A rental firm hires out flying test carriers to laboratories and equipment makers. It needs a folding octocopter test drone that lifts a customer's instruments and records what they do. Each craft goes out by van several times a week, is flown by people who don't own it, and lands hard on fields and gravel in drizzle and dust. One person must open and fold it without tools. The depot must be able to change a damaged arm without soldering.

The firm already owns its flight packs: 44.4 V, 12 Ah, 3.8 kg, 70 x 151 x 195 mm plus a handle. The craft carries two and must also fly on either one alone. It also carries the firm's flight computer, data radio and camera, and two 62 mm satellite receivers with compasses, which need a clear view of the sky.

The maker has its own machine shop and assembly hall. It buys from the usual suppliers of castings, forgings, extrusions, presswork, sheet work, mouldings, printed parts, laminates, rubber, springs, electronics and finishes.

| Need | Target or limit |
|---|---|
| Volume | 2,000 a year |
| Payload | 10 kg on one pack |
| Take-off mass, all included | at most 24.5 kg |
| Hover at full mass, two packs | 18 min |
| One motor lost at full mass | stays up and lands under control |
| Open, rotors turning | inside a 2.3 m circle |
| Folded, packs off | 900 x 900 x 650 mm |
| Landing | 3 g at full mass, one side first |
| Works cost, without packs and test equipment | below 2,600 euros |

## Design

**Eight rotors on a van shelf**

Full mass is 24.5 kg, or 240 N, so each rotor hovers at 30 N. If a motor stops, the other seven must keep the craft level and stop it from turning. Shared out for that, the busiest carry about 42 N each. I ask for 50 N per rotor, which leaves nearly a fifth for control, or about an eighth on one pack.

A 533 mm propeller should give that for 1.3 N m at 4,700 rpm. That is my blade estimate, still to be proved on a thrust stand. The bought 130 rpm/V motor set gives 0.073 N m per ampere, so the peak takes about 18 A from a 25 A controller. There is no gearing.

Four coaxial pairs would need only four arms. But two rotors that share one disc of air need up to 1.4 times the induced power, and the 18 minutes have no such reserve. Eight straight arms hinged at the hull's edge would each have about 610 mm outside the hinge. Laid along the hull, they stick out of the 900 mm box.

I choose four arms that fork 380 mm from the centre, each into two 434 mm branches. Only the branches fold, sideways round the hull, and the blades fold back along them. The motors stand on a 1,520 mm circle. I lean each pod 4 degrees about its branch: 30 N x sin 4° x 0.72 m adds 1.5 N m of yaw, about twice the propeller's own drag torque. The lean brings neighbours on adjacent arms closer, and about 42 mm is left between their blade tips.

**Carrying 57 N m into a light hull**

Two rotors at peak give 100 N x 0.57 m = 57 N m at the arm's root. A 35 x 1.5 mm tube has a section modulus of 1,270 mm³, so it sees 45 MPa. The 24 x 1 mm branch tube sees 41 MPa where it leaves its socket. Aluminium tubes of the same size would weigh about 0.45 kg more over all the arms, and the payload needs that mass. So I take carbon tubes, though the cost limit speaks against them. An outer ply of glass, not in the model yet, is to keep wet carbon off the aluminium clamps. A pinch ring can crush carbon where aluminium only gives, so the clamps' grip needs a bench test.

A hull that carried the arms itself would ground the craft at its first crack. So two 2 mm aluminium plates carry them, and the ASA hull is only a weather cover. Each arm sits in a clamp between the plates. Over 46 mm, 57 N m becomes 1.2 kN along each plate. Four M3 screws at 1.5 kN hold only about 0.9 kN by friction, so each clamp has two 3 mm dowels per plate to take the shear, and the screws just clamp.

**A fold without rattle**

A plain sliding sleeve with 0.1 mm of play over 46 mm would let the rotor move almost 1 mm. My sleeve instead screws onto a 1:6 cone on the fork, which takes up all play. The cone's end reaches 14 mm into the sleeve, so eight turns of 2 mm pitch clear it. A latch would be quicker: eight sleeves make 64 turns.

The hinge pin is pulled down by disc springs at 1 kN, and its friction keeps a folded branch where it is put. At 8,000 forks a year, investment casting beats milling from solid. I leave the A356 as cast and make up for its low yield, about 83 MPa, with thick cheeks and barrels. I expect some 40 MPa at peak thrust, and local yielding in the crotch at twice that load. Both need a bench test.

**Packs, current and air**

Packs under the belly would take the payload's room, and on top they would crowd the hull and its antennas. I strap one to the outside of each leg, where it lifts out sideways, though its plug must be pulled on the tray under the hull. The price comes with one pack: 3.8 kg at 219 mm from the middle gives 8 N m of roll. The motors trim it with about 2 N each, or the payload is set towards the empty side.

A loaded hover takes 3,250 W, or 73 A. As one pack must bear that alone, each gets a 90 A anti-spark plug and its own ideal diode, so that neither charges the other. The board feeds eight fused motor outlets. Harnesses run inside the arms with plugs at both ends, gripped by a guide at each end.

Air enters through a filter in the nose, follows the wires through the hollow arms, passes each speed controller and leaves by a fan on the motor's bell. The bell is closed on top, the boards are to be varnished and the pods have drains.

**Legs, tray and masts**

A 3 g landing on one skid puts 360 N into each strut. With 15.5 degrees of lean and 236 mm up to the cross tube, that is 23 N m. On a 16 x 1 mm tube it gives 140 MPa, far below the yield of 7075-T6, about 500 MPa. The bolt holes there lie on the neutral axis. On the 22 x 1 mm skid the same 360 N, 145 mm out from the strut, gives about 160 MPa. Walls of 1.5 mm in struts, cross tubes and skids would add 0.2 kg.

Two cross tubes carry a 160 x 270 mm tray on four rubber mounts. It is 2 mm carbon sheet, as aluminium would weigh 0.1 kg more. One slot alone would leave the customer's instruments nowhere to be bolted down, so 26 holes for M4 bolts lie on a 20 mm grid between the firm's units. The satellite receivers stand on 5 mm rods above the rotors, on two plates that reach out from the leg sockets.

**What 2,000 a year allows**

That is 16,000 pods and 32,000 blades, so both are moulded in glass-filled nylon, as are the skid tees. Hull, pack shoes, braces and cross clamps are moulded in ASA. Plates are laser-cut, and their dowel holes reamed. The carbon tubes are bought wound and ground to size, and the tray is routed from carbon sheet. Arm clamps, tongues, sleeves, motor bases and bells are turned. Hubs are die-cast, and motor shafts cold-headed. Bearings, stators, magnet rings, radios and fasteners are bought.

**Building and mending**

Motors go into pods and pods onto arms at the bench. The lower plate takes clamps, tub, leg sockets and electronics. Then come the arms, masts, legs and tray, and last the upper plate, hull top and propellers.

To change an arm, the depot lifts the hull top, pulls the plugs through the upper plate's hatch, slackens two pinch screws, removes one locating screw and draws the arm out.

**Checked against the brief**

- Volume: the processes suit it, but that doesn't show it met. Machine hours for 72,000 turned parts a year are to be worked out.
- Payload and take-off mass: on the limit, and too close to call it met. With aluminium arm tubes and tray, and 1.5 mm walls in the legs, the craft would come near 19 kg with both packs, and then only about 9.3 kg could be lifted. The carbon arm tubes take off 0.45 kg, the 1 mm walls 0.2 kg and the carbon tray 0.1 kg. That leaves 18.25 kg, so one pack and 10 kg make 24.45 kg, only 0.05 kg below the limit. To be weighed: whatever the scales show beyond that must come off the craft, or the firm must be asked to accept less payload. The tray's bolt holes are to be tested with 10 kg at the 3 g of a landing.
- Hover: 1,066 Wh against 975 Wh for 18 minutes. On paper 9% of the charge is left, which is too thin to call it met; to be flown. The firm must first say how far its packs may be drained; if not so far, the rotors must draw less power.
- Lost motor: the busiest rotors need about 42 N of their 50 N, and about 45 N on one pack if a motor on its side stops. Control is to be tested.
- Open: 2.05 m, met.
- Folded: about 800 x 800 x 583 mm, met.
- Landing: to be drop-tested. The struts hold on paper; the moulded leg fittings and cast sockets are unproven.
- Folding without tools: met.
- Arm change without soldering: met.
- Drizzle and dust: to be tested.
- View of the sky: met; the receivers stand at 567 mm, and all else ends by 561 mm.
- Cost: not costed; prices and hours must be added up against the 2,600 euros before release. Aluminium leg tubes, as-cast forks, mouldings and bought motor sets serve it; carbon in the arms and tray works against it.

The weak spot for rental is the masts. With 25 N on its receiver a rod sees 300 MPa, and a careless hand can pull with four times that force and bend it. A mast comes off with one screw, but its cable must be freed inside the hull. This stays open: the rods must grow to about 7 mm, and the plates under them be worked out for the same 100 N.

design.py (build123d, millimetres) builds the pieces and their assembly, and ends with product, the parts list, where each made piece names the folder of its shop programs. Its other words: bodies: what moves as one, the first standing still; joins: how the copies of a body hold; joints: a tree, each at 0 in the pose drawn; stops: copies that meet at the end of a range; order: each copy with the way it comes from, and how far; show: about six seconds of the product at work; carries: the load of its use; yearly: how many are made in a year; spec: the ratings, loads, sizes and flows of such a product; drives: what moves each axis; tools: tool points with their payload; balances: it walks, flies, swims or balances; harnesses: wires and cables with their ends, holds and runs, cut to length. Part 1 of 4:

FILE: design.py
import functools
from math import cos, hypot, radians, sin, sqrt, tan

from build123d import *


# ---------------------------------------------------------------- layout
ARM_Z = 425
ARM_HEADINGS = (45, 135, 225, 315)
SIDES = (-1, 1)
FORK_R, FORK_HALF, BRANCH_L = 380, 42, 434
POD_ROLL = 4  # each pod leans so that its thrust adds to its yaw torque
BLADE_HEADINGS = (76, 147, 151, 14, 79, 11, 31, 154)
SKID_X, SKID_Z, STRUT_Y, LEG_LEAN = 210, 16, 52, 15.5
UP, DOWN, EAST, WEST, NORTH, SOUTH = (0, 0, 1), (0, 0, -1), (1, 0, 0), (-1, 0, 0), (0, 1, 0), (0, -1, 0)

# ---------------------------------------------------------------- holes and fits
M3_CLEAR, M3_CORE, M4_CLEAR, M4_CORE = 3.4, 2.5, 4.5, 3.3
ST29_CLEAR, ST29_PILOT, ST22_CLEAR, ST22_PILOT = 3.2, 2.3, 2.6, 1.75
GLUE_GAP = 0.3  # on the diameter of bonded and cast sockets
LEAD_IN = 0.5
DRAFT, SLIGHT = 1, 0.6  # usual draft, and that of seats and polished walls
BOOT_BORE, FOAM_BORE = 34.4, 21  # as made, under the tubes that they are stretched over; the hull squeezes the boot by 12%

# ---------------------------------------------------------------- tubes
MAIN_D, MAIN_WALL, MAIN_FROM = 35, 1.5, 88
BRANCH_D, BRANCH_WALL = 24, 1
STRUT_D, STRUT_WALL, STRUT_FROM, STRUT_TO = 16, 1, 13, 394
SKID_D, SKID_WALL, SKID_HALF = 22, 1, 244

# ---------------------------------------------------------------- centre frame, heights from the arms' axes
PLATE_T = 2
LOWER_PLAN, UPPER_PLAN, PLATE_ROUND = ((34, 104), (62, 118), (76, 118)), ((36, 86), (53, 94), (76, 117)), 6  # corners along half a side, and out
CLAMP_W, CLAMP_H, CLAMP_T, CLAMP_CORNER, CLAMP_SLIT, CLAMP_SCREW = 54, 44, 8, 1.5, 4, 22.5
CLAMP_R, CLAMP_SPAN, CLAMP_BORE, CLAMP_WAIST = 113, 36, MAIN_D + 0.1, 38.5
CLAMP_RADII = (CLAMP_R - CLAMP_SPAN / 2, CLAMP_R + CLAMP_SPAN / 2)
DOWEL_D, DOWEL_L, DOWEL_Y, DOWEL_PRESS, DOWEL_PLAY = 3, 8, 14, 0.01, 0.05  # two dowels pass the shear of each clamp to each plate
DECK, CEILING = -CLAMP_H / 2, CLAMP_H / 2
SPACER_R, SPACER_D, SPACER_TAP, SPACER_DRILL, SPACER_HEADINGS = 78, 8, 8, 11, (0, 90, 270)
HATCH = (136, 136, 56)
TUB_WELL_R, TOP_WELL_R, CLINCH_HOLE = 86, 113, 4.2
AIR_WINDOWS = ((-21, -71, 28, 22), (21, -71, 28, 22), (0, -38, 40, 34), (0, 20, 40, 60))  # x, y, width, length
LEAD_WINDOW = (22, 62)

# ---------------------------------------------------------------- hull, heights from its seam
HULL_WALL, HULL_DRAFT, HULL_FILLET = 2.4, 3, 1.2
HULL_WAIST, HULL_HALF, HULL_CORNER, NOSE_FRONT = 109, 125, 148, 131  # from the middle to the waists, the lobes' shoulders, the lobes' ends and the nose
LOBE_EDGE, LOBE_CREST = HULL_CORNER * sqrt(2) - HULL_HALF, 12
SIDE_PLAN = ((16, HULL_WAIST), (36, 110), (62, HULL_HALF), (69, HULL_HALF), (LOBE_EDGE, HULL_HALF))  # corners that the seam rounds off: along half a side, and out
NOSE_PLAN = ((14, NOSE_FRONT), (40, NOSE_FRONT), (54, NOSE_FRONT), (63, 120), (LOBE_EDGE, HULL_HALF))
HULL_RINGS, HULL_TURN, HULL_SECTIONS = (0.86, 0.7, 0.54, 0.38, 0.26, 0.2), 26, 40  # rings of belly and crown, as shares of the seam; most height over which a wall turns in
TUB_BELLY, TUB_KEEL, TOP_CROWN = -40, -52, 40  # the grommets sit in the flat hollows beside the keel
TUB_HOLLOW = (33, 40, 40, 40, 43)  # heights between the ridges: at the wall's turn, and at the first four rings
TUB_RIDGES = (  # heading, half width of the crest, width of the flank, heights
    (-90, 46, 32, (65, 63, 59, 55, 53)),  # chin
    (-45, 4, 38, (33, 45, 48, 47, 47)),  # front lobe
    (49, 4, 38, (44, 60, 56, 50, 50)),  # rear lobe, with its bulge
    (90, 22, 40, (42, 50, 52, 52, 52)),  # tail of the keel
)
TOP_HOLLOW = (10, 22, 30, 35, 39)  # the crown
TOP_LOBE, TOP_WAIST = (18, 40, (30, 33, 35, 38, 40)), (20, 40, (16, 29, 32, 35, 39))
TOP_RIDGES = ((-45, *TOP_LOBE), (0, *TOP_WAIST), (45, *TOP_LOBE), (90, *TOP_WAIST))
WELL_D, WELL_L, WELL_FLOOR, WELL_WALL = 8, 32, 2, 1.6
LEG_WELL_PLAY, LEG_WELL_WALL = 0.7, 1.2
SEAL_LIP, SEAL_W, SEAL_T, SEAL_ROOM = 1, 3.2, 2, 1.35  # foam in a rebate behind the top's lip, squeezed by a third
BOOT_NECK, BOOT_D, BOOT_L = 39, 46, 9
INTAKE_Z, INTAKE_WINDOW, INTAKE_PAD = -38, (64, 24), 0.2
GRILLE_W, GRILLE_H, GRILLE_DEPTH, GRILLE_WALL, GRILLE_SCREW = 92, 39, 10, 1.8, 40
GRILLE_SLOT, GRILLE_PITCH, GRILLE_GRID = (9, 4.5), (11.4, 7.2), (6, 4)
FILTER = (88, 35, 10)
LEAD_X, LEAD_Y, LEAD_GROMMET = -74, 16, (12, 27, 31)  # bore that grips the lead, panel hole that passes a QS8, flange
PAYLOAD_PORT, SMALL_GROMMET = (71, 22), (9, 13, 17)
PORT_Z, SMA_HOLE, SMA_NOTCH = -12, 6.5, 8  # SMA bulkhead: 1/4-36 thread in a 6.5 panel hole
FRONT_SMA, SIDE_SMA, MAST_PORT = -40, -70, 14  # along their walls
ANTENNA_MOUTH, ANTENNA_REACH, ANTENNA_L, ANTENNA_D, ANTENNA_TIP = 4.5, 31, 150, 10, 5

# ---------------------------------------------------------------- avionics
POST_XY, TAB_POST_Y, POST_H, POST_STUD = 30, 36.5, 6, 8
BUS_T, BUS_PLAN, BUS_TAB = 2, (62, 62, 69, 4), (84, 42)
BUS_POWER, BUS_SIGNAL, BUS_FUSE = (48, 23), (61, 10), (39, 14)  # sockets and fuses, along and beside each arm
BUS_LOOM, BUS_OUTLET, BUS_BACKUP = (0, -40), (0, 55), (0, 40)
BUS_HOLE, LEAD_PADS = 3.2, (14, 4.4)  # pads: pitch, hole
PILOT_SIZE, PILOT_PAD = (40, 58, 16), 3
PILOT_SOCKETS = {"motors": (0, -23, 10), "rc": (14, -23, 4), "radio": (11, -8, 4), "data": (11, 8, 4), "gnss 1": (-11, -8, 4), "gnss 2": (-11, 8, 4), "packs": (0, 0, 4),
                 "power": (-13, 23, 6), "backup": (0, 23, 6)}
UNIT_R, UNIT_SIZE = SPACER_R + 15, (20, 52, 14)  # receiver, telemetry radio and power module
UNIT_SOCKET = 16
TIE_MOUNT, TIE_MOUNT_X, TIE_MOUNT_PITCH = (9.5, 10), -92, 11  # base and height

# ---------------------------------------------------------------- fold, lengths along the branch from the fork's middle
FORK_SOCKET_D, FORK_MOUTH, FORK_FLOOR, FORK_BOLT, FORK_GRIP = 41, -56, -14, -34, 39
CHEEK_Z, CHEEK_GAP, BARREL_D, FORK_FACE, SPIGOT_END = 15, 8.5, 37, 31, 46  # the barrels carry the cones' full section back past the pins
CONE_D, CONE_TAPER = 35.5, 1 / 6  # spigot and sleeve seat on one cone, of this diameter at the sleeve's mouth
FORK_POST, FORK_PASSAGE = (-9, 28), 15.4
FORK_RIB_W, FORK_RIB_Z, FORK_RIB_Y, POST_POCKET = 3, 18, 11, (6, 4, 2)  # ribs on the cheeks; length, height and depth of the pockets in the posts
STOP_RIB_S, STOP_RIB_W, STOP_RIB_H = 24, 6, 1  # the open stop, in the crotch
PIN_S, PIN_Y, PIN_D, PIN_PLAY, PIN_BOSS_D, PIN_BOSS_Z = 20, 8, 5, 0.04, 16, 19
PIN_HEAD_D, PIN_PROUD, PIN_SLOT, PIN_THREAD, PIN_THREAD_L, PIN_RELIEF = 11, 1.5, 1.5, 4, 7, (3, 1.2)
HINGE_WASHER, HINGE_SPRING = (10, 5.3, 1), (12, 5.2, 1.3)  # outside, bore, fitted height; 1 kN on both faces of the eye holds 1.5 N m
FOLD = 100
TONGUE_HALF, TONGUE_T, TONGUE_HEEL, TONGUE_ROOT, TONGUE_END = 14, 16, 25, 47, 108
TONGUE_BORE, TONGUE_BORE_Y, TONGUE_SOCKET_D, TONGUE_FLOOR, TONGUE_CUTTER = 12, -5, 30.4, 60, 3.5
TONGUE_EYE = TONGUE_HALF - PIN_Y
LOCK_THREAD, LOCK_PITCH, LOCK_THREAD_END, LOCK_TURNS = 33, 2, 77, 8
LOCK_RING, LOCK_GROOVE = (29, 2), (48.5, 51.2, 29.7)  # O-ring, greased and squeezed 10%; its groove's ends and floor
LOCK_RELIEF = (52.7, 56, 30)  # the thread's run-out
SLEEVE_FROM, SLEEVE_THREAD, SLEEVE_TAPER, SLEEVE_TO = 32, 56, 68, 78
SLEEVE_D, SLEEVE_TAIL_D, SLEEVE_BORE = 38.5, 35.6, 33.3
FLUTES, FLUTE_D, FLUTE_DEPTH, FLUTE_FROM = 10, 10, 0.8, 44
STOP_SCREW_S = SLEEVE_TO + LOCK_TURNS * LOCK_PITCH + 2.75

# ---------------------------------------------------------------- pod, from where the motor's axis meets the branch's
POD_R, POD_TOP_R, POD_FOOT_R, POD_TOP, POD_FOOT, POD_WALL, POD_DECK = 34.8, 33.6, 34.5, 21, -15, 2.2, 18.5
POD_STEP_Z, POD_STEP = 3, 0.6
NECK_D, NECK_END, NECK_COLLAR_D, NECK_COLLAR_L, NECK_SEAT, NECK_CORE = 29, -76, 31, 6, -36, (22.6, 21.4)
NECK_SLIT, NECK_SLIT_TO, LUG_XS, LUG_Z, LUG_D, LUG_W = 2, -44, (-56, -69), -18.5, 7.6, 11
CLOCK_X, CLOCK_Z, BRANCH_GUIDE_L = -40, -15, 8  # the screw that sets the pod's roll
EAR_R, EAR_D, EAR_ANGLES = 34.8, 5.4, (45, 135, 225, 315)
COVER_T, COVER_DISH, COVER_STRIP = 2, 2.5, (50, 24, 1)
DRAIN_X, DRAIN_D = 19, 2  # at both ends of the cover's sump
LAMP_W, LAMP_H, LAMP_Z, LENS_LAP, LENS_T = 36, 10, 11.5, 1.5, 1.4
ESC_D, ESC_T, ESC_BACK, ESC_SCREW_R, ESC_SCREW_ANGLES = 60, 1.6, 13, 25, (30, 150, 210, 330)
ESC_POWER, ESC_SIGNAL, ESC_PHASES = (17, -3), (0, -25.8), (0, 17.5)  # sockets
ESC_HOLE, ESC_NOTCH = 2.7, (12, 23)  # width and floor of the notch that passes the phase leads
CLEAR_OF_BOARD, THERMAL_PAD = 3, 3.5  # the pad is squeezed between the controller and the motor base

# ---------------------------------------------------------------- motor, same origin; what lies inside the bell
BASE_D, BASE_TOP, BASE_PILOT_D, BASE_FOOT = 46, 25.5, 24, ESC_BACK + CLEAR_OF_BOARD
MOTOR_SCREW_R, MOTOR_SCREW_Z, MOTOR_SCREW_ANGLES = 16, 17.5, (45, 135, 225, 315)
LIMITER_D, LIMITER_BORE, LIMITER_FLANGE = 4.5, 3.2, 7  # the motor's screws tighten on metal sleeves, not on the nylon deck
AIR_R, AIR_D, AIR_ANGLES, PHASE_SLOT = 17.5, 7, (0, 180, 270), (15, 6.5)  # the slot passes an MR30 plug
LEAD_COLLAR, LEAD_NOTCH = 1.3, (18, 12.7, 4)  # notch: width, distance from the axis, corner radius
STATOR_D, STATOR_BORE, STATOR_Z, STATOR_H, STATOR_SLOTS, WINDING_OVER = 60, 20, 31, 10, 24, 2.5
BEARING, BEARING_PRESS = (6, 15, 5), 0.01  # 696
INNER_RACE, BALL_ROW = (8.9, 7.9), (9.4, 8)
TUBE_TOP = 42
SHAFT_D, SHAFT_PRESS, SHAFT_HEAD, SHAFT_GROOVE, CLIP_T = 6, 0.02, (8, 3), 5, 0.7
JOURNAL_D, SHIM_T, PRELOAD_ROOM = SHAFT_D - 0.01, 0.5, 0.5  # the shaft slides through its bearings; a wave spring preloads them with 15 N
RING_D, RING_BORE, RING_FROM, RING_TO, MAGNETS, AIR_GAP = 66, 63.6, 29.5, 44, 28, 0.4
BELL_TOP, BELL_EDGE, BELL_CEILING, BELL_BORE, BELL_HUB_D, BELL_HUB_Z, BELL_SPIGOT = 49, 2.5, 46.5, 61, 28, 43.5, 42.2
FAN_D, FAN_EYE, FAN_FROM, FAN_SHROUD, FAN_WALL, VANES = 67, 49, 22, 26, 1.5, 28

# ---------------------------------------------------------------- propeller, 21 x 7 inch
PIVOT_R, HUB_T, HUB_END_R, HUB_BAR, HUB_SCREW_Y, HUB_PLATE_T, HUB_CORNER = 18, 5, 6.5, (18, 30), 10, 2, 3
HUB_FILLET, CORE_DRAFT = 0.6, 2
ROOT_T, ROOT_R, ROOT_L, ROOT_HOLE = 6, 8, 16, 6.1
BUSH_D, BUSH_BORE, WASHER_D, WASHER_T, WAVE_ROOM = 6, 4.1, 13, 0.5, 0.7  # the bolt is tight on the bush; a wave spring sets the friction
HUB_STACK = WAVE_ROOM + ROOT_T + 2 * WASHER_T
BLADE_Z = BELL_TOP + HUB_T + WAVE_ROOM + WASHER_T + ROOT_T / 2
BLADE_EDGE, BLADE_FOLD = 0.9, 90
# The blades are drawn straight; under thrust they cone up
# Blades are paired by weight and moment within 0.2%; each bell, with its magnets and fan, is spun and balanced with putty under its ceiling.
BLADE_ROWS = (  # from the pivot, leading edge, trailing edge, thickness, pitch angle, camber; a pair gives 51 N for 1.3 N m at 4,700 rpm
    (8.5, 8, -8, 5, 0, 0), (20, 8.5, -8.5, 5.4, 2, 0), (34, 11, -15, 5.4, 12, 0.6), (50, 15.5, -27, 4.8, 20, 1.8), (68, 17, -32, 4.4, 20, 2.4),
    (90, 17.5, -32, 4.1, 16.5, 2.5), (114, 17, -29.5, 3.6, 13.5, 2.4), (140, 16, -26.5, 3.2, 11.5, 2.2), (167, 14, -23.5, 2.8, 10, 1.9),
    (194, 11.5, -20.5, 2.4, 9, 1.6), (221, 8, -17, 2, 8, 1.2), (248.5, 2, -12, 1.6, 7, 0.5),
)

# ---------------------------------------------------------------- legs: x outward, z up the strut from the skid's axis
TEE_D, TEE_L, TEE_TOP, TEE_BOLT, SOCKET_D, SOCKET_L, SOCKET_BOLT = 27, 36, 45, 35, 22, 36, 368
TEE_FILLET = 2
BOLT_BOSS_D, BOLT_GRIP = 8, 25  # flat seats for the strut bolts and their nuts
FLANGE_X, FLANGE_W, FLANGE_T, FLANGE_SCREW, FLANGE_EAR_SCREW = (-14, 13), 39, 10, (-4, 14.5), (8, 15)
FOAM_D, FOAM_FROM, FOAM_TO, SKID_RING_D, SKID_RING_L = 32, 156, 238, 30, 6
COLLAR_D, COLLAR_L, CAP_D, CAP_L, CAP_PLUG = 28, 30, 30, 8, 14
PACK_SIZE, PACK_X, PACK_Z, PACK_CAP, PACK_FOOT = (70, 151, 195), 55, 68, 20, 4
PACK_SOCKET = (0, PACK_SIZE[1] / 2, PACK_SIZE[2] - PACK_CAP / 2)
PACK_BACK = PACK_X - PACK_SIZE[0] / 2
HANDLE_W, HANDLE_H, HANDLE_POST, HANDLE_BAR, PACK_LEAD_Y = 50, 58, 36, 16, 62
SHOE_IN, SHOE_TOP, SHOE_HALF, SHOE_SOLE_HALF, SHOE_LIP, SHOE_LIP_T, SHOE_SCREW = -12, 112, 64, 56, 100, 4, 90
STRAP_W, STRAP_T, STRAP_UNDER, BUCKLE = 20, 1.5, 62, (28, 18, 4)
BRACE_H, LUG_COLLAR_Z = 24, 135
PACK_RAMP = (1.2, 8)  # the pack's chamfered caps slide over it to their seat
PACK_GUIDE_Y, PACK_GUIDE_T, PACK_GUIDE_L = PACK_SIZE[1] / 2 + 0.5, 4, 20  # cheeks on the brace centre the pack along the skid
MOULD_PLAY, EYE_D, FIT_WALL, FIT_ROUND, POCKET_ROUND = 0.3, STRUT_D + 0.2, 3, 8, 1.5
# Pockets that core the mouldings out to an even wall, in plan
SHOE_POCKET = ((-9.4, 12.8), (17.4, 12.8), (17.4, 61.4), (6.5, 61.4), (12, 55.5), (12, 48), (5, 41.2), (-4.5, 41.2), (-9.4, 45.5))
SOLE_POCKETS, SOLE_DRAIN = ((13.4, 32), (34.2, 53)), (25, 3)
BRACE_POCKETS = (((-9, 1.2), (17, 1.2), (17, 50.8), (11.5, 50.8), (8, 44), (3, 38.8), (-3, 38.8), (-9, 45.5)), ((11.5, 53.2), (17, 53.2), (17, 78), (7, 60.5)))
CLAMP_POCKET = ((-9, 7), (-4.5, 11), (4.5, 11), (11, 4.5), (11, -4.5), (7, -9), (17, -9), (17, 27), (-9, 27))

# ---------------------------------------------------------------- tray and what stands beside the hull
CROSS_Y, CROSS_Z, CROSS_HALF, CROSS_BLOCK = 70, 243, 160, 34
CROSS_UP = (CROSS_Z - SKID_Z) / cos(radians(LEG_LEAN))
BRACE_Z = CROSS_UP - (CROSS_BLOCK + BRACE_H) / 2  # the cross clamps stand on the brace
CROSS_X = SKID_X - CROSS_UP * sin(radians(LEG_LEAN))
SADDLE_X, SADDLE_SIZE, SADDLE_UNDER, SADDLE_SCREW, SADDLE_ROUND = 57, (44, 22, 29), 11, 13, 5
SADDLE_WALL, SADDLE_INSERT = 2.4, (5, 7)  # hole for an M4 heat-set insert, whose knurl melts into its wall
DAMPER = (15, 8)
TRAY_SIZE, TRAY_ROUND = (160, 270), 12
TRAY_Z = CROSS_Z - SADDLE_UNDER + SADDLE_SIZE[2] + DAMPER[1]
TRAY_TOP = TRAY_Z + PLATE_T
TRAY_SLOTS = ((0, 118, 80, 12),)
PAYLOAD_ROWS = (((-60, -40, -20, 0, 60), (-120, -100)), ((-60, -40), (-40, -20, 0, 20, 40)), ((-40, -20, 0, 20, 40, 60), (100,)))  # xs and ys of the customer's M4 holes, between the firm's units
COMPUTER_AT, COMPUTER_SIZE, COMPUTER_SCREWS = (22, 14), (104, 92, 30), (88, 76)
COMPUTER_SOCKET, COMPUTER_PORTS, GEAR_PORT_Z = (COMPUTER_SIZE[0] / 2, 0, 14), {"Data radio": 24, "Camera": 40}, 12
LINK_AT, LINK_SIZE, CAMERA_AT, CAMERA_SIZE, CAMERA_LENS = (5, -53), (40, 24, 72), (31, -112), (28, 24, 34), (18, 9, 18)  # lens: diameter, length, height
GEAR_SCREWS, GEAR_TAP = ((-8, 0), (8, 0)), 8
QS8_SIZE, QS8_NOSE, QS8_GRIP, PLUG_SLOPE, PLUG_HEIGHT = (30, 25, 12), (14, 23, 10), 0.04, 30, 56
QS8_WAIST, CRADLE_BARB, LEAD_TIE = (-26, 3, 0.8), 0.4, -52  # place, length and depth of the socket's grip recess; where its lead is tied
PLUG_SITES = ((-71, 103, 90), (0, -78, 0))  # x, y, heading
PLUG_FOOT, PLUG_SCREWS, PLUG_POST = (-35, 3, 10), (-32, 0), -12  # the foot's ends and height; where the post leaves it
CRADLE_ENDS, CRADLE_BARBS, BRACKET_WALL, BRACKET_WEB, BRACKET_FACE, BRACKET_PILOT = (-32, -18), (-23.5, -19.5), 2.4, 7, 8, 8
MAST_X, MAST_Y, MAST_D, OUTRIGGER_T = 147, 59, 5, 3  # a mast bears 25 N at its top; it is no handle
FOOT_D, FOOT_H, FOOT_NECK_D, FOOT_SOCKET = 18, 36, 11, 18
CUP_D, CUP_H, CUP_SOCKET, PUCK_Z, PUCK_D, PUCK_H = 32, 16, 12, 567, 62, 16
PUCK_LEAD, PUCK_SEAM_Z, PUCK_LAMP = (-12, 20), 4, (12, 3)
SEAM = 0.6  # width and depth of the seams in bought cases


# ================================================================ helpers
BASE = (Align.CENTER, Align.CENTER, Align.MIN)


def slope(degrees):
    return tan(radians(degrees))


def polar(r, degrees, z=0):
    return (r * cos(radians(degrees)), r * sin(radians(degrees)), z)


def spot(place, point=(0, 0, 0)):
    """A point of a place, in the frame that the place stands in."""
    return tuple((place * Pos(*point)).position)


def way(place, direction):
    return tuple(Vector(spot(place, direction)) - place.position)


def outline(points, plane=Plane.XZ, radius=0):
    with BuildSketch(plane) as sketch:
        with BuildLine():
            Polyline(*points, close=True)
        make_face()
        if radius:
            fillet(sketch.vertices(), radius)
    return sketch.sketch


def rounded(plane, width, height, radius, at=(0, 0)):
    with BuildSketch(plane) as sketch:
        with Locations(at):
            RectangleRounded(width, height, radius)
    return sketch.sketch


def level(z):
    return Plane.XY.offset(z)


def octagon(z, half_x, half_y, corner, radius):
    """A rectangle with its corners cut square to the arms."""
    reach = corner * sqrt(2)
    quarter = [(half_x, reach - half_x), (reach - half_y, half_y)]
    half = quarter + [(-x, y) for x, y in reversed(quarter)]
    return outline(half + [(-x, -y) for x, y in half], level(z), radius)


def peg(at, along, d, length, mode=Mode.ADD, end_d=None):
    """A cylinder, or a cone that ends at end_d, on the part that is being built."""
    with Locations(Plane(at, z_dir=along)):
        if end_d is None:
            Cylinder(d / 2, length, align=BASE, mode=mode)
        else:
            Cone(d / 2, end_d / 2, length, align=BASE, mode=mode)


def bore(at, along, d, length, end_d=None):
    peg(at, along, d, length, Mode.SUBTRACT, end_d)


def socket(at, along, d, length):
    """A bore with a lead-in at its mouth."""
    bore(at, along, d, length)
    bore(at, along, d + 2 * LEAD_IN, LEAD_IN, d)


def drafted(sketch, ahead, back=0, mode=Mode.ADD, taper=SLIGHT):
    """A prism that narrows both ways from its parting; with a negative taper, a hollow that widens."""
    for amount in filter(None, (ahead, -back)):
        extrude(sketch, amount, taper=taper, mode=mode)


def eye_pin(at, along, length, d=EYE_D):
    """One half of a moulded bore: it widens from its waist, and its mouth has a lead-in."""
    mouth = d + 2 * length * slope(SLIGHT)
    return Plane(at, z_dir=along) * turned([(0, 0), (d, 0), (mouth, length - LEAD_IN), (mouth + 2 * LEAD_IN, length), (0, length)])


def eye(at, along, ahead, back, d=EYE_D):
    add([eye_pin(at, along, ahead, d), eye_pin(at, -Vector(along), back, d)], mode=Mode.SUBTRACT)


def handed(points, side):
    """A plan's corners on one side of the x axis, in the same sense."""
    return [(x, side * y) for x, y in points][::side]


def slab(xs, ys, zs, mode=Mode.ADD):
    with Locations((min(xs), min(ys), min(zs))):
        Box(*(abs(b - a) for a, b in (xs, ys, zs)), align=Align.MIN, mode=mode)


def hole(at, along, d, depth, **thread):
    """A drilled hole, depth to the end of its full diameter; tap and tap_depth give it a thread."""
    return {"at": at, "along": along, "d": d, "depth": depth, **thread}


def drill(holes):
    for h in holes:
        bore(h["at"], h["along"], h["d"], h["depth"])
        bore(Vector(h["at"]) + Vector(h["along"]) * h["depth"], h["along"], h["d"], 0.3 * h["d"], 0)
        if "tap" in h:
            bore(h["at"], h["along"], h["tap"], h["tap_depth"])


def spun(profile, axis=Axis.Z, mode=Mode.ADD):
    """Revolves a closed profile of (diameter, length along the axis)."""
    revolve(outline([(d / 2, s) if axis == Axis.Z else (s, d / 2) for d, s in profile]), axis, mode=mode)


def turned(profile, holes=()):
    with BuildPart() as piece:
        spun(profile)
        drill(holes)
    return piece.part


def tube(d, inside, length, holes=()):
    return turned([(inside, 0), (d, 0), (d, length), (inside, length)], holes)


def cross_hole(z, d, size, along=EAST):
    """A hole right through a round piece of diameter d that stands along z."""
    return hole(tuple(Vector(0, 0, z) - Vector(along) * d / 2), along, size, d + 1)


# ================================================================ places
CENTRE = Pos(0, 0, ARM_Z)
FLIP = Rot(180, 0, 0)
ALONG_X, ALONG_Y = Rot(0, 90, 0), Rot(-90, 0, 0)
QUARTERS = [Rot(0, 0, heading) for heading in ARM_HEADINGS]
ARMS = [CENTRE * quarter for quarter in QUARTERS]
FORKS = [arm * Pos(FORK_R, 0, 0) for arm in ARMS]
HANDS = SIDES * len(ARMS)
BRANCHES = [fork * Rot(0, 0, side * FORK_HALF) for fork in FORKS for side in SIDES]
HINGES = [branch * Pos(PIN_S, side * PIN_Y, 0) for branch, side in zip(BRANCHES, HANDS)]
PODS = [branch * Pos(BRANCH_L, 0, 0) * Rot(-side * POD_ROLL, 0, 0) for branch, side in zip(BRANCHES, HANDS)]
ROTOR_TURNS = [BLADE_HEADINGS[k] - ARM_HEADINGS[k // 2] - side * FORK_HALF for k, side in enumerate(HANDS)]
ROTORS = [pod * Rot(0, 0, turn) for pod, turn in zip(PODS, ROTOR_TURNS)]
PIVOTS = [Rot(0, 0, turn) * Pos(PIVOT_R, 0, BLADE_Z) for turn in (0, 180)]
CLAMP_SCREWS = [quarter * Pos(r, side * CLAMP_SCREW, 0) for quarter in QUARTERS for r in CLAMP_RADII for side in SIDES]
DOWELS = [quarter * Pos(CLAMP_RADII[1], side * DOWEL_Y, 0) for quarter in QUARTERS for side in SIDES]
SPACERS = [Rot(0, 0, heading) * Pos(SPACER_R, 0, 0) for heading in SPACER_HEADINGS]
TUB_WELLS = [quarter * Pos(TUB_WELL_R, 0, 0) for quarter in QUARTERS]
TOP_WELLS = [quarter * Pos(TOP_WELL_R, 0, 0) for quarter in QUARTERS]
POSTS = [Pos(a * POST_XY, b * POST_XY, 0) for a in SIDES for b in SIDES] + [Pos(LEAD_X, side * TAB_POST_Y, 0) for side in SIDES]
BUS = CENTRE * Pos(0, 0, DECK + POST_H)
PILOT = BUS * Pos(0, 0, BUS_T + PILOT_PAD)
RADIO, POWER_MODULE, RECEIVER = (CENTRE * Rot(0, 0, heading) * Pos(UNIT_R, 0, DECK) for heading in SPACER_HEADINGS)
TIE_MOUNTS = [CENTRE * Pos(TIE_MOUNT_X, side * TIE_MOUNT_PITCH / 2 - MAST_PORT, DECK) for side in SIDES]
LEGS = [Rot(0, 0, turn) * Pos(SKID_X, 0, SKID_Z) * Rot(0, -LEG_LEAN, 0) for turn in (180, 0)]
STRUTS = [leg * Pos(0, side * STRUT_Y, 0) for leg in LEGS for side in SIDES]
SKID_ENDS = [leg * Rot(-90 * side, 0, 0) for leg in LEGS for side in SIDES]
FLANGE = Pos(0, 0, (ARM_Z + DECK - PLATE_T - SKID_Z) / cos(radians(LEG_LEAN)) - STRUT_TO) * Rot(0, LEG_LEAN, 0)
FLANGES = [strut * Pos(0, 0, STRUT_TO) * FLANGE for strut in STRUTS]
LEG_SCREWS = [flange * Pos(FLANGE_SCREW[0], side * FLANGE_SCREW[1], 0) for flange in FLANGES for side in SIDES]
MAST_OFFSET = (MAST_X - FLANGES[2].position.X, MAST_Y - STRUT_Y)
MAST_Z = ARM_Z + DECK - PLATE_T - FLANGE_T
MASTS = [Pos(-MAST_X, side * MAST_Y, 0) for side in SIDES]
PACKS = [leg * Pos(PACK_X, 0, PACK_Z) * Rot(0, 0, turn) for leg, turn in zip(LEGS, (180, 0))]
SADDLES = [Pos(0, side * CROSS_Y, CROSS_Z) * Rot(0, 0, turn) * Pos(SADDLE_X, 0, 0) for side in SIDES for turn in (180, 0)]
CROSS_BOLTS = [leg * Pos(0, side * STRUT_Y, CROSS_UP) * Rot(-90 * side, 0, 0) for leg in LEGS for side in SIDES]
CROSS_ENDS = [Pos(hand * CROSS_HALF, side * CROSS_Y, CROSS_Z) * Rot(0, 90 * hand, 0) for side in SIDES for hand in SIDES]
COMPUTER, LINK, CAMERA = (Pos(*xy, TRAY_TOP) for xy in (COMPUTER_AT, LINK_AT, CAMERA_AT))
COMPUTER_FEET = [(a * COMPUTER_SCREWS[0] / 2, b * COMPUTER_SCREWS[1] / 2) for a in SIDES for b in SIDES]
GEAR_FEET = [place * Pos(*xy) for place, feet in ((COMPUTER, COMPUTER_FEET), (LINK, GEAR_SCREWS), (CAMERA, GEAR_SCREWS)) for xy in feet]
BRACKETS = [Pos(x, y, TRAY_TOP) * Rot(0, 0, heading) for x, y, heading in PLUG_SITES]
PLUG = Pos(0, 0, PLUG_HEIGHT) * Rot(0, PLUG_SLOPE, 0) * Rot(90, 0, 0)


def on_wall(heading, half, along, z):
    """A place on the outside of the tub's leaning wall: z points out, y up."""
    return Rot(0, 0, heading) * Pos(half + z * slope(HULL_DRAFT), along, z) * Rot(0, 90 + HULL_DRAFT, 0) * Rot(0, 0, 90)


INTAKE = Pos(0, -NOSE_FRONT - INTAKE_PAD - (INTAKE_Z + GRILLE_H / 2) * slope(HULL_DRAFT), INTAKE_Z) * Rot(90, 0, 0)
SMA_PORTS = [on_wall(270, NOSE_FRONT, FRONT_SMA, PORT_Z), on_wall(0, HULL_HALF, SIDE_SMA, PORT_Z)]
SIDE_PORT = on_wall(180, HULL_WAIST, MAST_PORT, PORT_Z)
LEAD_PORTS = [Pos(LEAD_X, -side * LEAD_Y, TUB_BELLY) * FLIP for side in SIDES]
BELLY_PORT = Pos(*PAYLOAD_PORT, TUB_BELLY) * FLIP


# ================================================================ hull
def seam_corners():
    """The right half of the polygon that the seam rounds off, from the nose to the tail."""
    side = [Vector(along, -out) for along, out in SIDE_PLAN]
    back = [Vector(-p.X, p.Y) for p in reversed(side)]
    lobe = [Vector(across * LOBE_CREST, -HULL_CORNER) for across in SIDES]
    runs = ((0, [Vector(along, -out) for along, out in NOSE_PLAN]), (45, lobe), (90, back + side), (135, lobe), (180, back))
    return [p.rotate(Axis.Z, turn) for turn, points in runs for p in points]


def beside(ring, k):
    return ring[k] - ring[k - 1], ring[(k + 1) % len(ring)] - ring[k]


def inward(ring, k):
    return Vector(UP).cross(sum((run.normalized() for run in beside(ring, k)), Vector())).normalized()


def seam_ring(inset=0):
    """The whole polygon, with its corners cut: a rib of the hull starts at each point."""
    right = seam_corners()
    corners = [Vector(-p.X, p.Y) for p in reversed(right)] + right
    ring = [p + run * side / 4 for k, p in enumerate(corners) for side, run in zip(SIDES, beside(corners, k))]
    return [p + inward(ring, k) * inset for k, p in enumerate(ring)]


def faired(points):
    """The spline that rounds off the corners of an open polygon."""
    spans = len(points) - 2
    return Edge.make_bspline(points, [0, 0, *range(spans + 1), spans, spans], 2)


def fair(ring):
    """A closed polygon, rounded off in two halves."""
    halves = (ring[:len(ring) // 2], ring[len(ring) // 2:])
    return Wire([faired([(other[-1] + half[0]) / 2, *half, (half[-1] + other[0]) / 2]) for half, other in (halves, halves[::-1])])


def swell(point, ring, hollow, ridges):
    """The hull's height over a point of one ring: the ridges rise from the hollow, and blend where they meet."""
    rises, share = [], (1, *HULL_RINGS)[ring]
    for heading, crest, flank, heights in ridges:
        along, across, _ = Vector(abs(point.X), point.Y).rotate(Axis.Z, -heading)
        off = (hypot(min(along, 0), across) - crest * share) / (flank * sqrt(share))
        rises.append((heights[ring] - hollow[ring]) * cos(radians(90 * min(max(off, 0), 1))) ** 2)
    return hollow[ring] + hypot(*rises)


@functools.cache
def hull_sections(hollow, ridges, middle):
    """Rings of points across the ribs; they lie closest at the seam."""
    seam, up, ribs = seam_ring(), Vector(0, 0, middle).normalized(), []
    for k, foot in enumerate(seam):
        turn, *heights = (swell(foot * share, ring, hollow, ridges) for ring, share in enumerate((1, *HULL_RINGS[:-2])))
        points = [foot + (up + inward(seam, k) * slope(HULL_DRAFT)) * z for z in (0, turn * turn / (turn + HULL_TURN), turn)]
        points += [foot * share + up * z for share, z in zip(HULL_RINGS, (*heights, abs(middle), abs(middle)))]
        ribs.append(faired(points).positions([(n / HULL_SECTIONS) ** 1.5 for n in range(HULL_SECTIONS + 1)]))
    return list(zip(*ribs))


def hull_body(hollow, ridges, middle, inset):
    """One half of the hull, lofted from the seam to the keel or crown; with an inset, the room in it."""
    rings, up = hull_sections(hollow, ridges, middle), Vector(0, 0, middle).normalized()
    flank = [[p + (after[k] - before[k]).cross(sum(beside(ring, k), Vector())).normalized() * inset * up.Z for k, p in enumerate(ring)]
             for before, ring, after in zip(rings, rings[1:], rings[2:])]
    return Solid.make_loft([fair(ring) for ring in (seam_ring(inset), *flank, [p - up * inset for p in rings[-1]])])


@functools.cache
def tub_body(inset=0):
    return hull_body(TUB_HOLLOW, TUB_RIDGES, TUB_KEEL, inset)


@functools.cache
def top_body(inset=0):
    return hull_body(TOP_HOLLOW, TOP_RIDGES, TOP_CROWN, inset)


def wells(places, z, along):
    """The hollows of the screw wells that reach from a shell to its centre plate."""
    with BuildPart() as hollows:
        for place in places:
            foot = Vector(spot(place, (0, 0, z)))
            peg(foot + Vector(along) * WELL_FLOOR, along, WELL_D, WELL_L, end_d=WELL_D + 2 * WELL_L * slope(DRAFT))
            peg(foot, along, M3_CLEAR, WELL_FLOOR)
    return hollows.part


def well_walls(places, z, along):
    for place in places:
        bore(spot(place, (0, 0, z)), along, WELL_D + 2 * WELL_WALL, WELL_L, WELL_D + 2 * WELL_WALL + 2 * WELL_L * slope(DRAFT))


def leg_wells(grow, mode=Mode.ADD):
    """Wells that reach up to the lower plate round each leg, so that the air comes in by the filter."""
    for flange in FLANGES:
        mouth = rounded(Plane(CENTRE.inverse() * flange), FLANGE_X[1] - FLANGE_X[0] + 2 * grow, FLANGE_W + 2 * grow, 4 + grow, (sum(FLANGE_X) / 2, 0))
        extrude(mouth, -WELL_L, taper=-DRAFT, mode=mode)


def tub_wells():
    with BuildPart() as hollows:
        add(wells(TUB_WELLS, DECK - PLATE_T, DOWN))
        leg_wells(LEG_WELL_PLAY)
        for flange in FLANGES:  # their skirts end above the outriggers
            extrude(rounded(Plane(CENTRE.inverse() * flange).offset(OUTRIGGER_T - FLANGE_T), 2 * FLANGE_X[1], FLANGE_W + LEG_WELL_PLAY, 4, (FLANGE_X[1] + 4, 0)), -WELL_L, taper=-DRAFT)
    return hollows.part


def top_wells():
    return wells(TOP_WELLS, CEILING + PLATE_T, UP)


def arm_ports():
    with BuildPart() as ports:
        for quarter in QUARTERS:
            peg(spot(quarter, (HULL_CORNER - 8, 0, 0)), way(quarter, EAST), BOOT_NECK, 10)
    return ports.part


def tub_openings():
    with BuildPart() as openings:
        for port, size in (*((port, LEAD_GROMMET) for port in LEAD_PORTS), (BELLY_PORT, SMALL_GROMMET)):
            peg(spot(port, (0, 0, HULL_WALL)), UP, size[1], 3 * HULL_WALL)
    return openings.part


def tub_intake():
    with BuildPart() as window:
        extrude(rounded(Plane(INTAKE), *INTAKE_WINDOW, 4), -3 * HULL_WALL, taper=DRAFT)
        for side in SIDES:
            peg(spot(INTAKE, (side * GRILLE_SCREW, 0, 0)), way(INTAKE, DOWN), ST29_PILOT, GRILLE_DEPTH)
    return window.part


def intake_pad():
    """The flat that the grille lies on."""
    with BuildPart() as flat:
        extrude(rounded(Plane(INTAKE), GRILLE_W, GRILLE_H, 6), -2 * HULL_WALL, taper=-DRAFT)
    return flat.part


def wall_port(port, d):
    """A level hole through the leaning wall."""
    return Plane(spot(port, (0, 0, -HULL_WALL / 2)), z_dir=way(port, UP)[:2]) * Pos(0, 0, -HULL_WALL) * tube(d, 0, 2 * HULL_WALL)


def wall_ports():
    return [*(wall_port(port, SMA_HOLE) for port in SMA_PORTS), wall_port(SIDE_PORT, SMALL_GROMMET[1])]


def round_roots(room):
    """Rounds the corners in which the screw wells meet the shell."""
    fillet([edge for skin in room.faces().filter_by(GeomType.BSPLINE) for wire in skin.inner_wires() for edge in wire.edges()], HULL_FILLET)


@functools.cache
def tub_room():
    with BuildPart() as room:
        add(tub_body(HULL_WALL))
        well_walls(TUB_WELLS, DECK - PLATE_T, DOWN)
        round_roots(room)
        leg_wells(LEG_WELL_PLAY + LEG_WELL_WALL, Mode.SUBTRACT)
        for side in SIDES:  # ribs that take the grille's screws
            extrude(rounded(level(INTAKE_Z + 3), 4.8, 8, 1, (side * GRILLE_SCREW, 4 - NOSE_FRONT)), -WELL_L, taper=-SLIGHT, mode=Mode.SUBTRACT)
    return room.part


@functools.cache
def top_room():
    with BuildPart() as room:
        add(top_body(HULL_WALL))
        well_walls(TOP_WELLS, CEILING + PLATE_T, UP)
        round_roots(room)
        extrude(seam_plan(SEAL_LIP), SEAL_ROOM, dir=UP)
    return room.part


def seam_plan(inset):
    return Face(fair(seam_ring(inset)))


def make_hull_tub():
    with BuildPart() as tub:
        add(tub_body())
        add(intake_pad())
        for hollow in (tub_room(), tub_wells(), arm_ports(), tub_openings(), tub_intake(), *wall_ports()):
            add(hollow, mode=Mode.SUBTRACT)
    return tub.part


def make_hull_top():
    with BuildPart() as top:
        add(top_body())
        for hollow in (top_room(), top_wells(), arm_ports()):
            add(hollow, mode=Mode.SUBTRACT)
    return top.part


def grille_body(inset=0):
    with BuildPart() as body:
        extrude(rounded(Plane.XY, GRILLE_W - 2 * inset, GRILLE_H - 2 * inset, 6 - inset), GRILLE_DEPTH - inset, taper=HULL_DRAFT)
        fillet(body.edges().group_by(Axis.Z)[-1], 3 - inset)
    return body.part


def make_intake_grille():
    with BuildPart() as grille:
        add(grille_body())
        add(grille_body(GRILLE_WALL), mode=Mode.SUBTRACT)
        for side in SIDES:
            peg((side * GRILLE_SCREW, 0, 0), UP, 5.8, GRILLE_DEPTH - 1, end_d=6.1)
            bore((side * GRILLE_SCREW, 0, 0), UP, ST29_CLEAR + 0.3, GRILLE_DEPTH, ST29_CLEAR)
        with BuildSketch(level(GRILLE_DEPTH)):
            with GridLocations(*GRILLE_PITCH, *GRILLE_GRID):
                RectangleRounded(*GRILLE_SLOT, 1)
        extrude(amount=-GRILLE_WALL, mode=Mode.SUBTRACT)
    return grille.part


def pad(width, length, thickness, radius=3):
    with BuildPart() as piece:
        extrude(rounded(Plane.XY, width, length, radius), thickness)
    return piece.part


def make_air_filter():
    with BuildPart() as piece:
        with BuildSketch():
            RectangleRounded(*FILTER[:2], 4.5)
            with GridLocations(2 * GRILLE_SCREW + 6, 0, 2, 1):  # notches for the grille's posts
                SlotOverall(12, 6, mode=Mode.SUBTRACT)
        extrude(amount=FILTER[2])
    return piece.part


def make_damping_pad():
    return pad(PILOT_SIZE[0] - 4, PILOT_SIZE[1] - 4, PILOT_PAD)


def seam_seal(which):
    """The length of the seam's seal that runs from one arm boot to the next."""
    with BuildSketch() as lengths:
        add(seam_plan(SEAL_LIP + 0.1))
        add(seam_plan(SEAL_LIP + 0.1 + SEAL_W), mode=Mode.SUBTRACT)
        with PolarLocations(HULL_CORNER, len(ARMS), ARM_HEADINGS[0]):
            Rectangle(2 * BOOT_L, BOOT_NECK, mode=Mode.SUBTRACT)
    with BuildPart() as seal:
        extrude(lengths.faces().sort_by(Axis.Y)[which], SEAL_T)
    return seal.part


def make_nose_seal():
    return seam_seal(0)


def make_side_seal():
    return seam_seal(-1)


def make_arm_boot():
    """Its groove takes the rims of both hull halves."""
    lip = [(BOOT_BORE, -5.5), (BOOT_NECK - 1, -5.5), (BOOT_NECK + 2, -4.2), (BOOT_NECK + 2, -3.6), (BOOT_NECK, -3.5)]
    return turned([*lip, (BOOT_NECK, 0), (BOOT_D, 0), (BOOT_D - 0.5, 2.5), (BOOT_NECK + 1, 4.5), (MAIN_D + 2.4, BOOT_L), (BOOT_BORE, BOOT_L)])


# ================================================================ centre frame
def plan(places):
    return [(place.position.X, place.position.Y) for place in places]


def punch(places, d):
    with Locations(*plan(places)):
        Circle(d / 2, mode=Mode.SUBTRACT)


def windows(rows):
    for x, y, width, length in rows:
        with Locations((x, y)):
            RectangleRounded(width, length, 5, mode=Mode.SUBTRACT)


def lobed(half_side):
    """A centre plate's outline: a lobe for each arm, and a waist between."""
    side = [Vector(out, -along) for along, out in reversed(half_side)] + [Vector(out, along) for along, out in half_side]
    return outline([p.rotate(Axis.Z, 90 * k) for k in range(4) for p in side], Plane.XY, PLATE_ROUND)


DOWEL_HOLES = [hole((x, y, PLATE_T), DOWN, DOWEL_D + DOWEL_PLAY, PLATE_T + 2) for x, y in plan(DOWELS)]


def make_lower_plate(drilled=True):
    with BuildPart() as plate:
        with BuildSketch():
            add(lobed(LOWER_PLAN))
            punch(CLAMP_SCREWS + SPACERS + POSTS, M3_CLEAR)
            punch(LEG_SCREWS, M4_CLEAR)
            punch(TUB_WELLS, CLINCH_HOLE)
            punch([BELLY_PORT], SMALL_GROMMET[1])
            punch([Pos(LOWER_PLAN[-1][1], SIDE_SMA)], SMA_NOTCH)  # passes the side antenna's socket as the tub goes on
            windows([*AIR_WINDOWS, (LEAD_X, 0, *LEAD_WINDOW)])
        extrude(amount=PLATE_T)
        if drilled:
            drill(DOWEL_HOLES)
    return plate.part


def make_upper_plate(drilled=True):
    with BuildPart() as plate:
        with BuildSketch():
            add(lobed(UPPER_PLAN))
            punch(CLAMP_SCREWS + SPACERS, M3_CLEAR)
            punch([quarter * Pos(CLAMP_RADII[0], 0, 0) for quarter in QUARTERS], 7)  # passes the heads of the arms' locating screws
            punch(TOP_WELLS, CLINCH_HOLE)
            RectangleRounded(*HATCH, mode=Mode.SUBTRACT)
        extrude(amount=PLATE_T)
        if drilled:
            drill(DOWEL_HOLES)
    return plate.part


CLAMP_END, CLAMP_NECK = (CLAMP_SPAN + CLAMP_T) / 2, (CLAMP_SPAN - CLAMP_T) / 2


def ring_holes(z):
    return [
        hole((CLAMP_SCREW, CEILING, z), SOUTH, M3_CLEAR, CEILING - 1),
        hole((CLAMP_SCREW, -CLAMP_SLIT / 2, z), SOUTH, M3_CORE, 7.5, tap=3, tap_depth=6),
        hole((-CLAMP_SCREW, CEILING, z), SOUTH, M3_CORE, 9, tap=3, tap_depth=7.5),
        *(hole((side * CLAMP_SCREW, DECK, z), NORTH, M3_CORE, 9, tap=3, tap_depth=7.5) for side in SIDES),
    ]

CLAMP_HOLES = [*ring_holes(-CLAMP_SPAN / 2), *ring_holes(CLAMP_SPAN / 2), hole((0, CEILING, -CLAMP_SPAN / 2), SOUTH, M3_CORE, 8, tap=3, tap_depth=6.5)]
CLAMP_DOWEL_HOLES = [hole((a * DOWEL_Y, b * CEILING, CLAMP_SPAN / 2), (0, -b, 0), DOWEL_D - DOWEL_PRESS, DOWEL_L - PLATE_T + 0.5) for a in SIDES for b in SIDES]


def make_root_clamp():
    """Two pinch rings on one sleeve, which is the shear web: it turns the arm's 57 N m into 1.2 kN along each plate."""
    with BuildPart() as clamp:
        Cylinder(CLAMP_WAIST / 2, CLAMP_SPAN)
        for side in SIDES:
            extrude(rounded(level(side * CLAMP_SPAN / 2), CLAMP_W, CLAMP_H, CLAMP_CORNER), CLAMP_T / 2, both=True)
            socket((0, 0, side * CLAMP_END), (0, 0, -side), CLAMP_BORE, CLAMP_END)
        slab((0, CLAMP_W), (-CLAMP_SLIT / 2, CLAMP_SLIT / 2), (-CLAMP_END, CLAMP_END), Mode.SUBTRACT)
        drill(CLAMP_HOLES + CLAMP_DOWEL_HOLES)
    return clamp.part


SPACER_PROFILE = [(SPACER_D - 2 * LEAD_IN, 0), (SPACER_D, LEAD_IN), (SPACER_D, CLAMP_H - LEAD_IN), (SPACER_D - 2 * LEAD_IN, CLAMP_H)]


def make_spacer():
    ends = [hole((0, 0, z), along, M3_CORE, SPACER_DRILL, tap=3, tap_depth=SPACER_TAP) for z, along in ((0, UP), (CLAMP_H, DOWN))]
    return turned([(0, 0), *SPACER_PROFILE, (0, CLAMP_H)], ends)


# ================================================================ arms
MAIN_L = FORK_R + FORK_FLOOR - MAIN_FROM
MAIN_HOLES = [hole((-MAIN_D / 2, 0, CLAMP_RADII[0] - MAIN_FROM), EAST, 3.2, 4), cross_hole(FORK_R + FORK_BOLT - MAIN_FROM, MAIN_D, 4.2)]
BRANCH_TUBE_L = BRANCH_L + NECK_SEAT - TONGUE_FLOOR
BRANCH_HOLES = [  # one clocking hole for each hand: the tube is turned over for the other; the screw passes the carbon and bites in the guide
    cross_hole(STOP_SCREW_S - TONGUE_FLOOR, BRANCH_D, 3.05),
    *(hole(polar(BRANCH_D / 2, angle, BRANCH_L + CLOCK_X - TONGUE_FLOOR), polar(-1, angle), 3, 3) for angle in (POD_ROLL, 180 - POD_ROLL)),
]


def make_main_tube():
    return tube(MAIN_D, MAIN_D - 2 * MAIN_WALL, MAIN_L, MAIN_HOLES)


def make_branch_tube():
    return tube(BRANCH_D, BRANCH_D - 2 * BRANCH_WALL, BRANCH_TUBE_L, BRANCH_HOLES)


GUIDE_EYE_Y, GUIDE_EYE_D, GUIDE_MOUTH, GUIDE_RIM, GUIDE_PLUG, GUIDE_WALL = 8, 6.3, 3.6, 2, 11, 1.8  # the wires are pressed into each eye by its mouth


def keyhole(at, heading):
    """An eye for a bundle, with the mouth that it is pressed in by."""
    with BuildSketch() as sketch:
        with Locations(Pos(*at) * Rot(0, 0, heading)):
            Circle(GUIDE_EYE_D / 2)
            Rectangle(MAIN_D / 2, GUIDE_MOUTH, align=(Align.MIN, Align.CENTER))
    return sketch.sketch


def air_ways(d, bar, hub=0):
    """The two windows in a guide, beside its bar."""
    with BuildSketch() as sketch:
        Circle(d / 2 - GUIDE_WALL)
        Rectangle(*bar, mode=Mode.SUBTRACT)
        if hub:
            Circle(hub / 2, mode=Mode.SUBTRACT)
        fillet(sketch.vertices(), GUIDE_WALL / 2)
    return sketch.sketch


def make_wire_guide():
    """Guards the main tube's mouth and grips both bundles; the cooling air passes above and below its bar, and the locating screw keeps it in."""
    plug = MAIN_D - 2 * MAIN_WALL - MOULD_PLAY
    tip = plug - 2 * GUIDE_PLUG * slope(SLIGHT)
    with BuildPart() as guide:
        spun([(0, -GUIDE_RIM), (MAIN_D - 1.2, -GUIDE_RIM), (MAIN_D - 1, 0), (plug, 0), (tip, GUIDE_PLUG - LEAD_IN), (tip - 2 * LEAD_IN, GUIDE_PLUG), (0, GUIDE_PLUG)])
        middle = rounded(Plane.XY, GUIDE_EYE_D, 2 * (GUIDE_EYE_Y - GUIDE_WALL) - GUIDE_EYE_D, GUIDE_WALL / 2)
        for opening in (air_ways(plug, (GUIDE_EYE_D + 2 * GUIDE_WALL, plug)), middle, *(keyhole((0, side * GUIDE_EYE_Y), 90 * side) for side in SIDES)):
            drafted(opening, GUIDE_PLUG, GUIDE_RIM, Mode.SUBTRACT, -SLIGHT)
        bore((-MAIN_D / 2, 0, CLAMP_RADII[0] - MAIN_FROM), EAST, ST29_CLEAR, 3 * GUIDE_WALL)
    return guide.part


BRANCH_GUIDE_D = BRANCH_D - 2 * BRANCH_WALL - MOULD_PLAY
GUIDE_SPOKE, GUIDE_PILOT, GATE_FLAT, GUIDE_SCREW_Z = 6, 6.4, 0.5, CLOCK_X - NECK_SEAT


def make_branch_guide():
    """Grips the bundle where it leaves the branch tube, so that folding doesn't pull on the plugs; the clocking screw keeps it in."""
    plug, length = BRANCH_GUIDE_D, BRANCH_GUIDE_L
    tip = plug - 2 * length * slope(SLIGHT)
    with BuildPart() as guide:
        spun([(0, -length), (tip - 2 * LEAD_IN, -length), (tip, LEAD_IN - length), (plug, 0), (0, 0)])
        for opening in (air_ways(plug, (plug, GUIDE_SPOKE), GUIDE_EYE_D + 2 * GUIDE_WALL), keyhole((0, 0), 180)):
            drafted(opening, 0, length, Mode.SUBTRACT, -SLIGHT)
        drafted(outline(oblong((-plug, plug), (plug / 2 - GATE_FLAT, plug)), Plane.XY), 0, length, Mode.SUBTRACT, -SLIGHT)  # room for the gate's stub
        bore((plug / 2, 0, GUIDE_SCREW_Z), WEST, ST29_PILOT, GUIDE_PILOT)
    return guide.part


def on_branch(s, y, side=1, fold=0):
    """A point of a branch, in its fork's plan."""
    x, across, _ = spot(Rot(0, 0, FORK_HALF) * Pos(PIN_S, PIN_Y, 0) * Rot(0, 0, fold), (s - PIN_S, y - PIN_Y, 0))
    return (x, side * across)


def cone_d(s):
    return CONE_D - (s - SLEEVE_FROM) * CONE_TAPER


def fork_gap(side, reach=60):
    """The room between the cheeks in which a tongue swings: from the crotch to the post, its folded stop."""
    post = on_branch(PIN_S + 2.5, TONGUE_HALF, side, FOLD)  # ends 0.5 from the eye, and so keeps the cooling air in the arm
    wall = TONGUE_HALF + STOP_RIB_H
    crotch, far, back = wall / sin(radians(FORK_HALF)), on_branch(reach, -wall, side), on_branch(reach, TONGUE_HALF, side, FOLD)
    return [(post[0], 0), (crotch, 0), far, (far[0], side * reach), (back[0], side * reach), back, post]


def fork_slot(side):
    with BuildPart() as slot:
        extrude(outline(fork_gap(side), Plane.XY), CHEEK_GAP, both=True)
        crotch = slot.faces().sort_by_distance((*on_branch(SPIGOT_END, -TONGUE_HALF, side), 0))[0]
        fillet(crotch.edges().filter_by(Plane.XY), STOP_RIB_H)
    return slot.part


def stop_rib(side, stock=0):
    foot, crest = -TONGUE_HALF - 2 * STOP_RIB_H, stock - TONGUE_HALF
    corners = [(STOP_RIB_S - 6 * STOP_RIB_H, foot), (FORK_FACE, foot), (FORK_FACE, crest), (STOP_RIB_S + 3 * stock, crest)]
    with BuildPart() as rib:
        extrude(outline([on_branch(s, y, side) for s, y in corners], Plane.XY), STOP_RIB_W / 2, both=True)
    return rib.part


def post_pockets(side):
    """Two pockets in the folded stop, with a rib between them."""
    length, height, depth = POST_POCKET
    face = [on_branch(PIN_S + 6 + run, TONGUE_HALF, side, FOLD) for run in (0, length)]
    corners = [(x, y + side * depth) for x, y in face] + [(x, y - side * depth) for x, y in reversed(face)]
    with BuildPart() as pockets:
        for end in SIDES:
            extrude(outline(corners, level(end * (height + FORK_RIB_W) / 2)), height / 2, both=True)
    return pockets.part


WASHER_SEAT_D, WASHER_SEAT_Z = HINGE_WASHER[0] + 0.2, -TONGUE_T / 2 - HINGE_WASHER[2]
FORK_BOLT_HOLE = 4.2


def make_fork(stock=0):
    """With stock it is the casting: cones and stops stand proud by so much, and the holes are left out."""
    half = [(FORK_FLOOR - 5, MAIN_D / 2 - 2), FORK_POST, on_branch(FORK_FACE, BARREL_D / 2 + 1), on_branch(FORK_FACE, -SLEEVE_D / 2 - 1)]
    with BuildPart() as fork:
        extrude(outline(half + [(x, -y) for x, y in reversed(half)], Plane.XY, 1), CHEEK_Z, both=True)
        spun([(0, FORK_MOUTH), (FORK_SOCKET_D - 1.5, FORK_MOUTH), (FORK_SOCKET_D, FORK_MOUTH + 3), (FORK_SOCKET_D, FORK_FLOOR + 2), (BARREL_D + 1, 2), (2 * CHEEK_Z - 2, 12), (0, 12)], Axis.X)
        for side in SIDES:
            angle, tip = side * FORK_HALF, cone_d(SPIGOT_END - 1) + 2 * stock
            axis = polar(1, angle)
            peg((0, 0, 0), axis, BARREL_D, FORK_FACE)
            peg(polar(FORK_FACE, angle), axis, cone_d(FORK_FACE) + 2 * stock, SPIGOT_END - 1 - FORK_FACE, end_d=tip)
            peg(polar(SPIGOT_END - 1, angle), axis, tip, 1, end_d=tip - 2)
            peg((*on_branch(PIN_S, PIN_Y, side), -PIN_BOSS_Z), UP, PIN_BOSS_D, 2 * PIN_BOSS_Z)
        with BuildSketch():
            for side in SIDES:
                pin = on_branch(PIN_S, PIN_Y, side)
                for start in ((FORK_FLOOR, side * FORK_RIB_Y), (PIN_S, 0)):
                    SlotCenterPoint((Vector(start) + Vector(pin)) / 2, pin, FORK_RIB_W)
        extrude(amount=FORK_RIB_Z, both=True)
        for side in SIDES:
            add(fork_slot(side), mode=Mode.SUBTRACT)
            with Locations(Rot(0, 0, side * FORK_HALF) * Pos(FORK_FACE, 0, 0)):
                Box(SPIGOT_END - FORK_FACE, BARREL_D + 1, 2 * CHEEK_GAP, align=(Align.MIN, Align.CENTER, Align.CENTER), mode=Mode.SUBTRACT)
        socket((FORK_MOUTH, 0, 0), EAST, MAIN_D + GLUE_GAP, FORK_FLOOR - FORK_MOUTH)
        slab((FORK_FLOOR, fork_gap(1)[0][0]), (-FORK_PASSAGE, FORK_PASSAGE), (-CHEEK_GAP, CHEEK_GAP), Mode.SUBTRACT)
        for side in SIDES:
            add(stop_rib(side, stock))
            add(post_pockets(side), mode=Mode.SUBTRACT)
            bore((FORK_BOLT, 0, side * FORK_GRIP / 2), (0, 0, side), 11, 2)
        if not stock:
            bore((FORK_BOLT, 0, FORK_SOCKET_D / 2), DOWN, FORK_BOLT_HOLE, FORK_SOCKET_D)
            for side in SIDES:
                top = (*on_branch(PIN_S, PIN_Y, side), PIN_BOSS_Z)
                socket(top, DOWN, PIN_HEAD_D, PIN_BOSS_Z)
                bore(top, DOWN, WASHER_SEAT_D, PIN_BOSS_Z - WASHER_SEAT_Z)
                bore(top, DOWN, PIN_D, 2 * PIN_BOSS_Z)
    return fork.part


TONGUE_TAIL = PIN_S - TONGUE_EYE
TONGUE_OUTSIDE = [(TONGUE_SOCKET_D - 2, TONGUE_END), (TONGUE_SOCKET_D, TONGUE_END - 2), (TONGUE_SOCKET_D, LOCK_THREAD_END + 2), (LOCK_THREAD, LOCK_THREAD_END)]
TONGUE_SOCKET = [(BRANCH_D + GLUE_GAP + 2 * LEAD_IN, TONGUE_END), (BRANCH_D + GLUE_GAP, TONGUE_END - LEAD_IN), (BRANCH_D + GLUE_GAP, TONGUE_FLOOR)]
TONGUE_HOLES = [hole((STOP_SCREW_S, 0, side * TONGUE_SOCKET_D / 2), (0, 0, -side), M3_CORE, 6, tap=3, tap_depth=4.5) for side in SIDES]
TONGUE_WAY = [hole((TONGUE_TAIL, TONGUE_BORE_Y, 0), EAST, d, to - TONGUE_TAIL) for d, to in ((TONGUE_BORE, TONGUE_FLOOR + 1), (TONGUE_BORE + 1.5, TONGUE_HEEL))]  # for the wires, with a lead-in
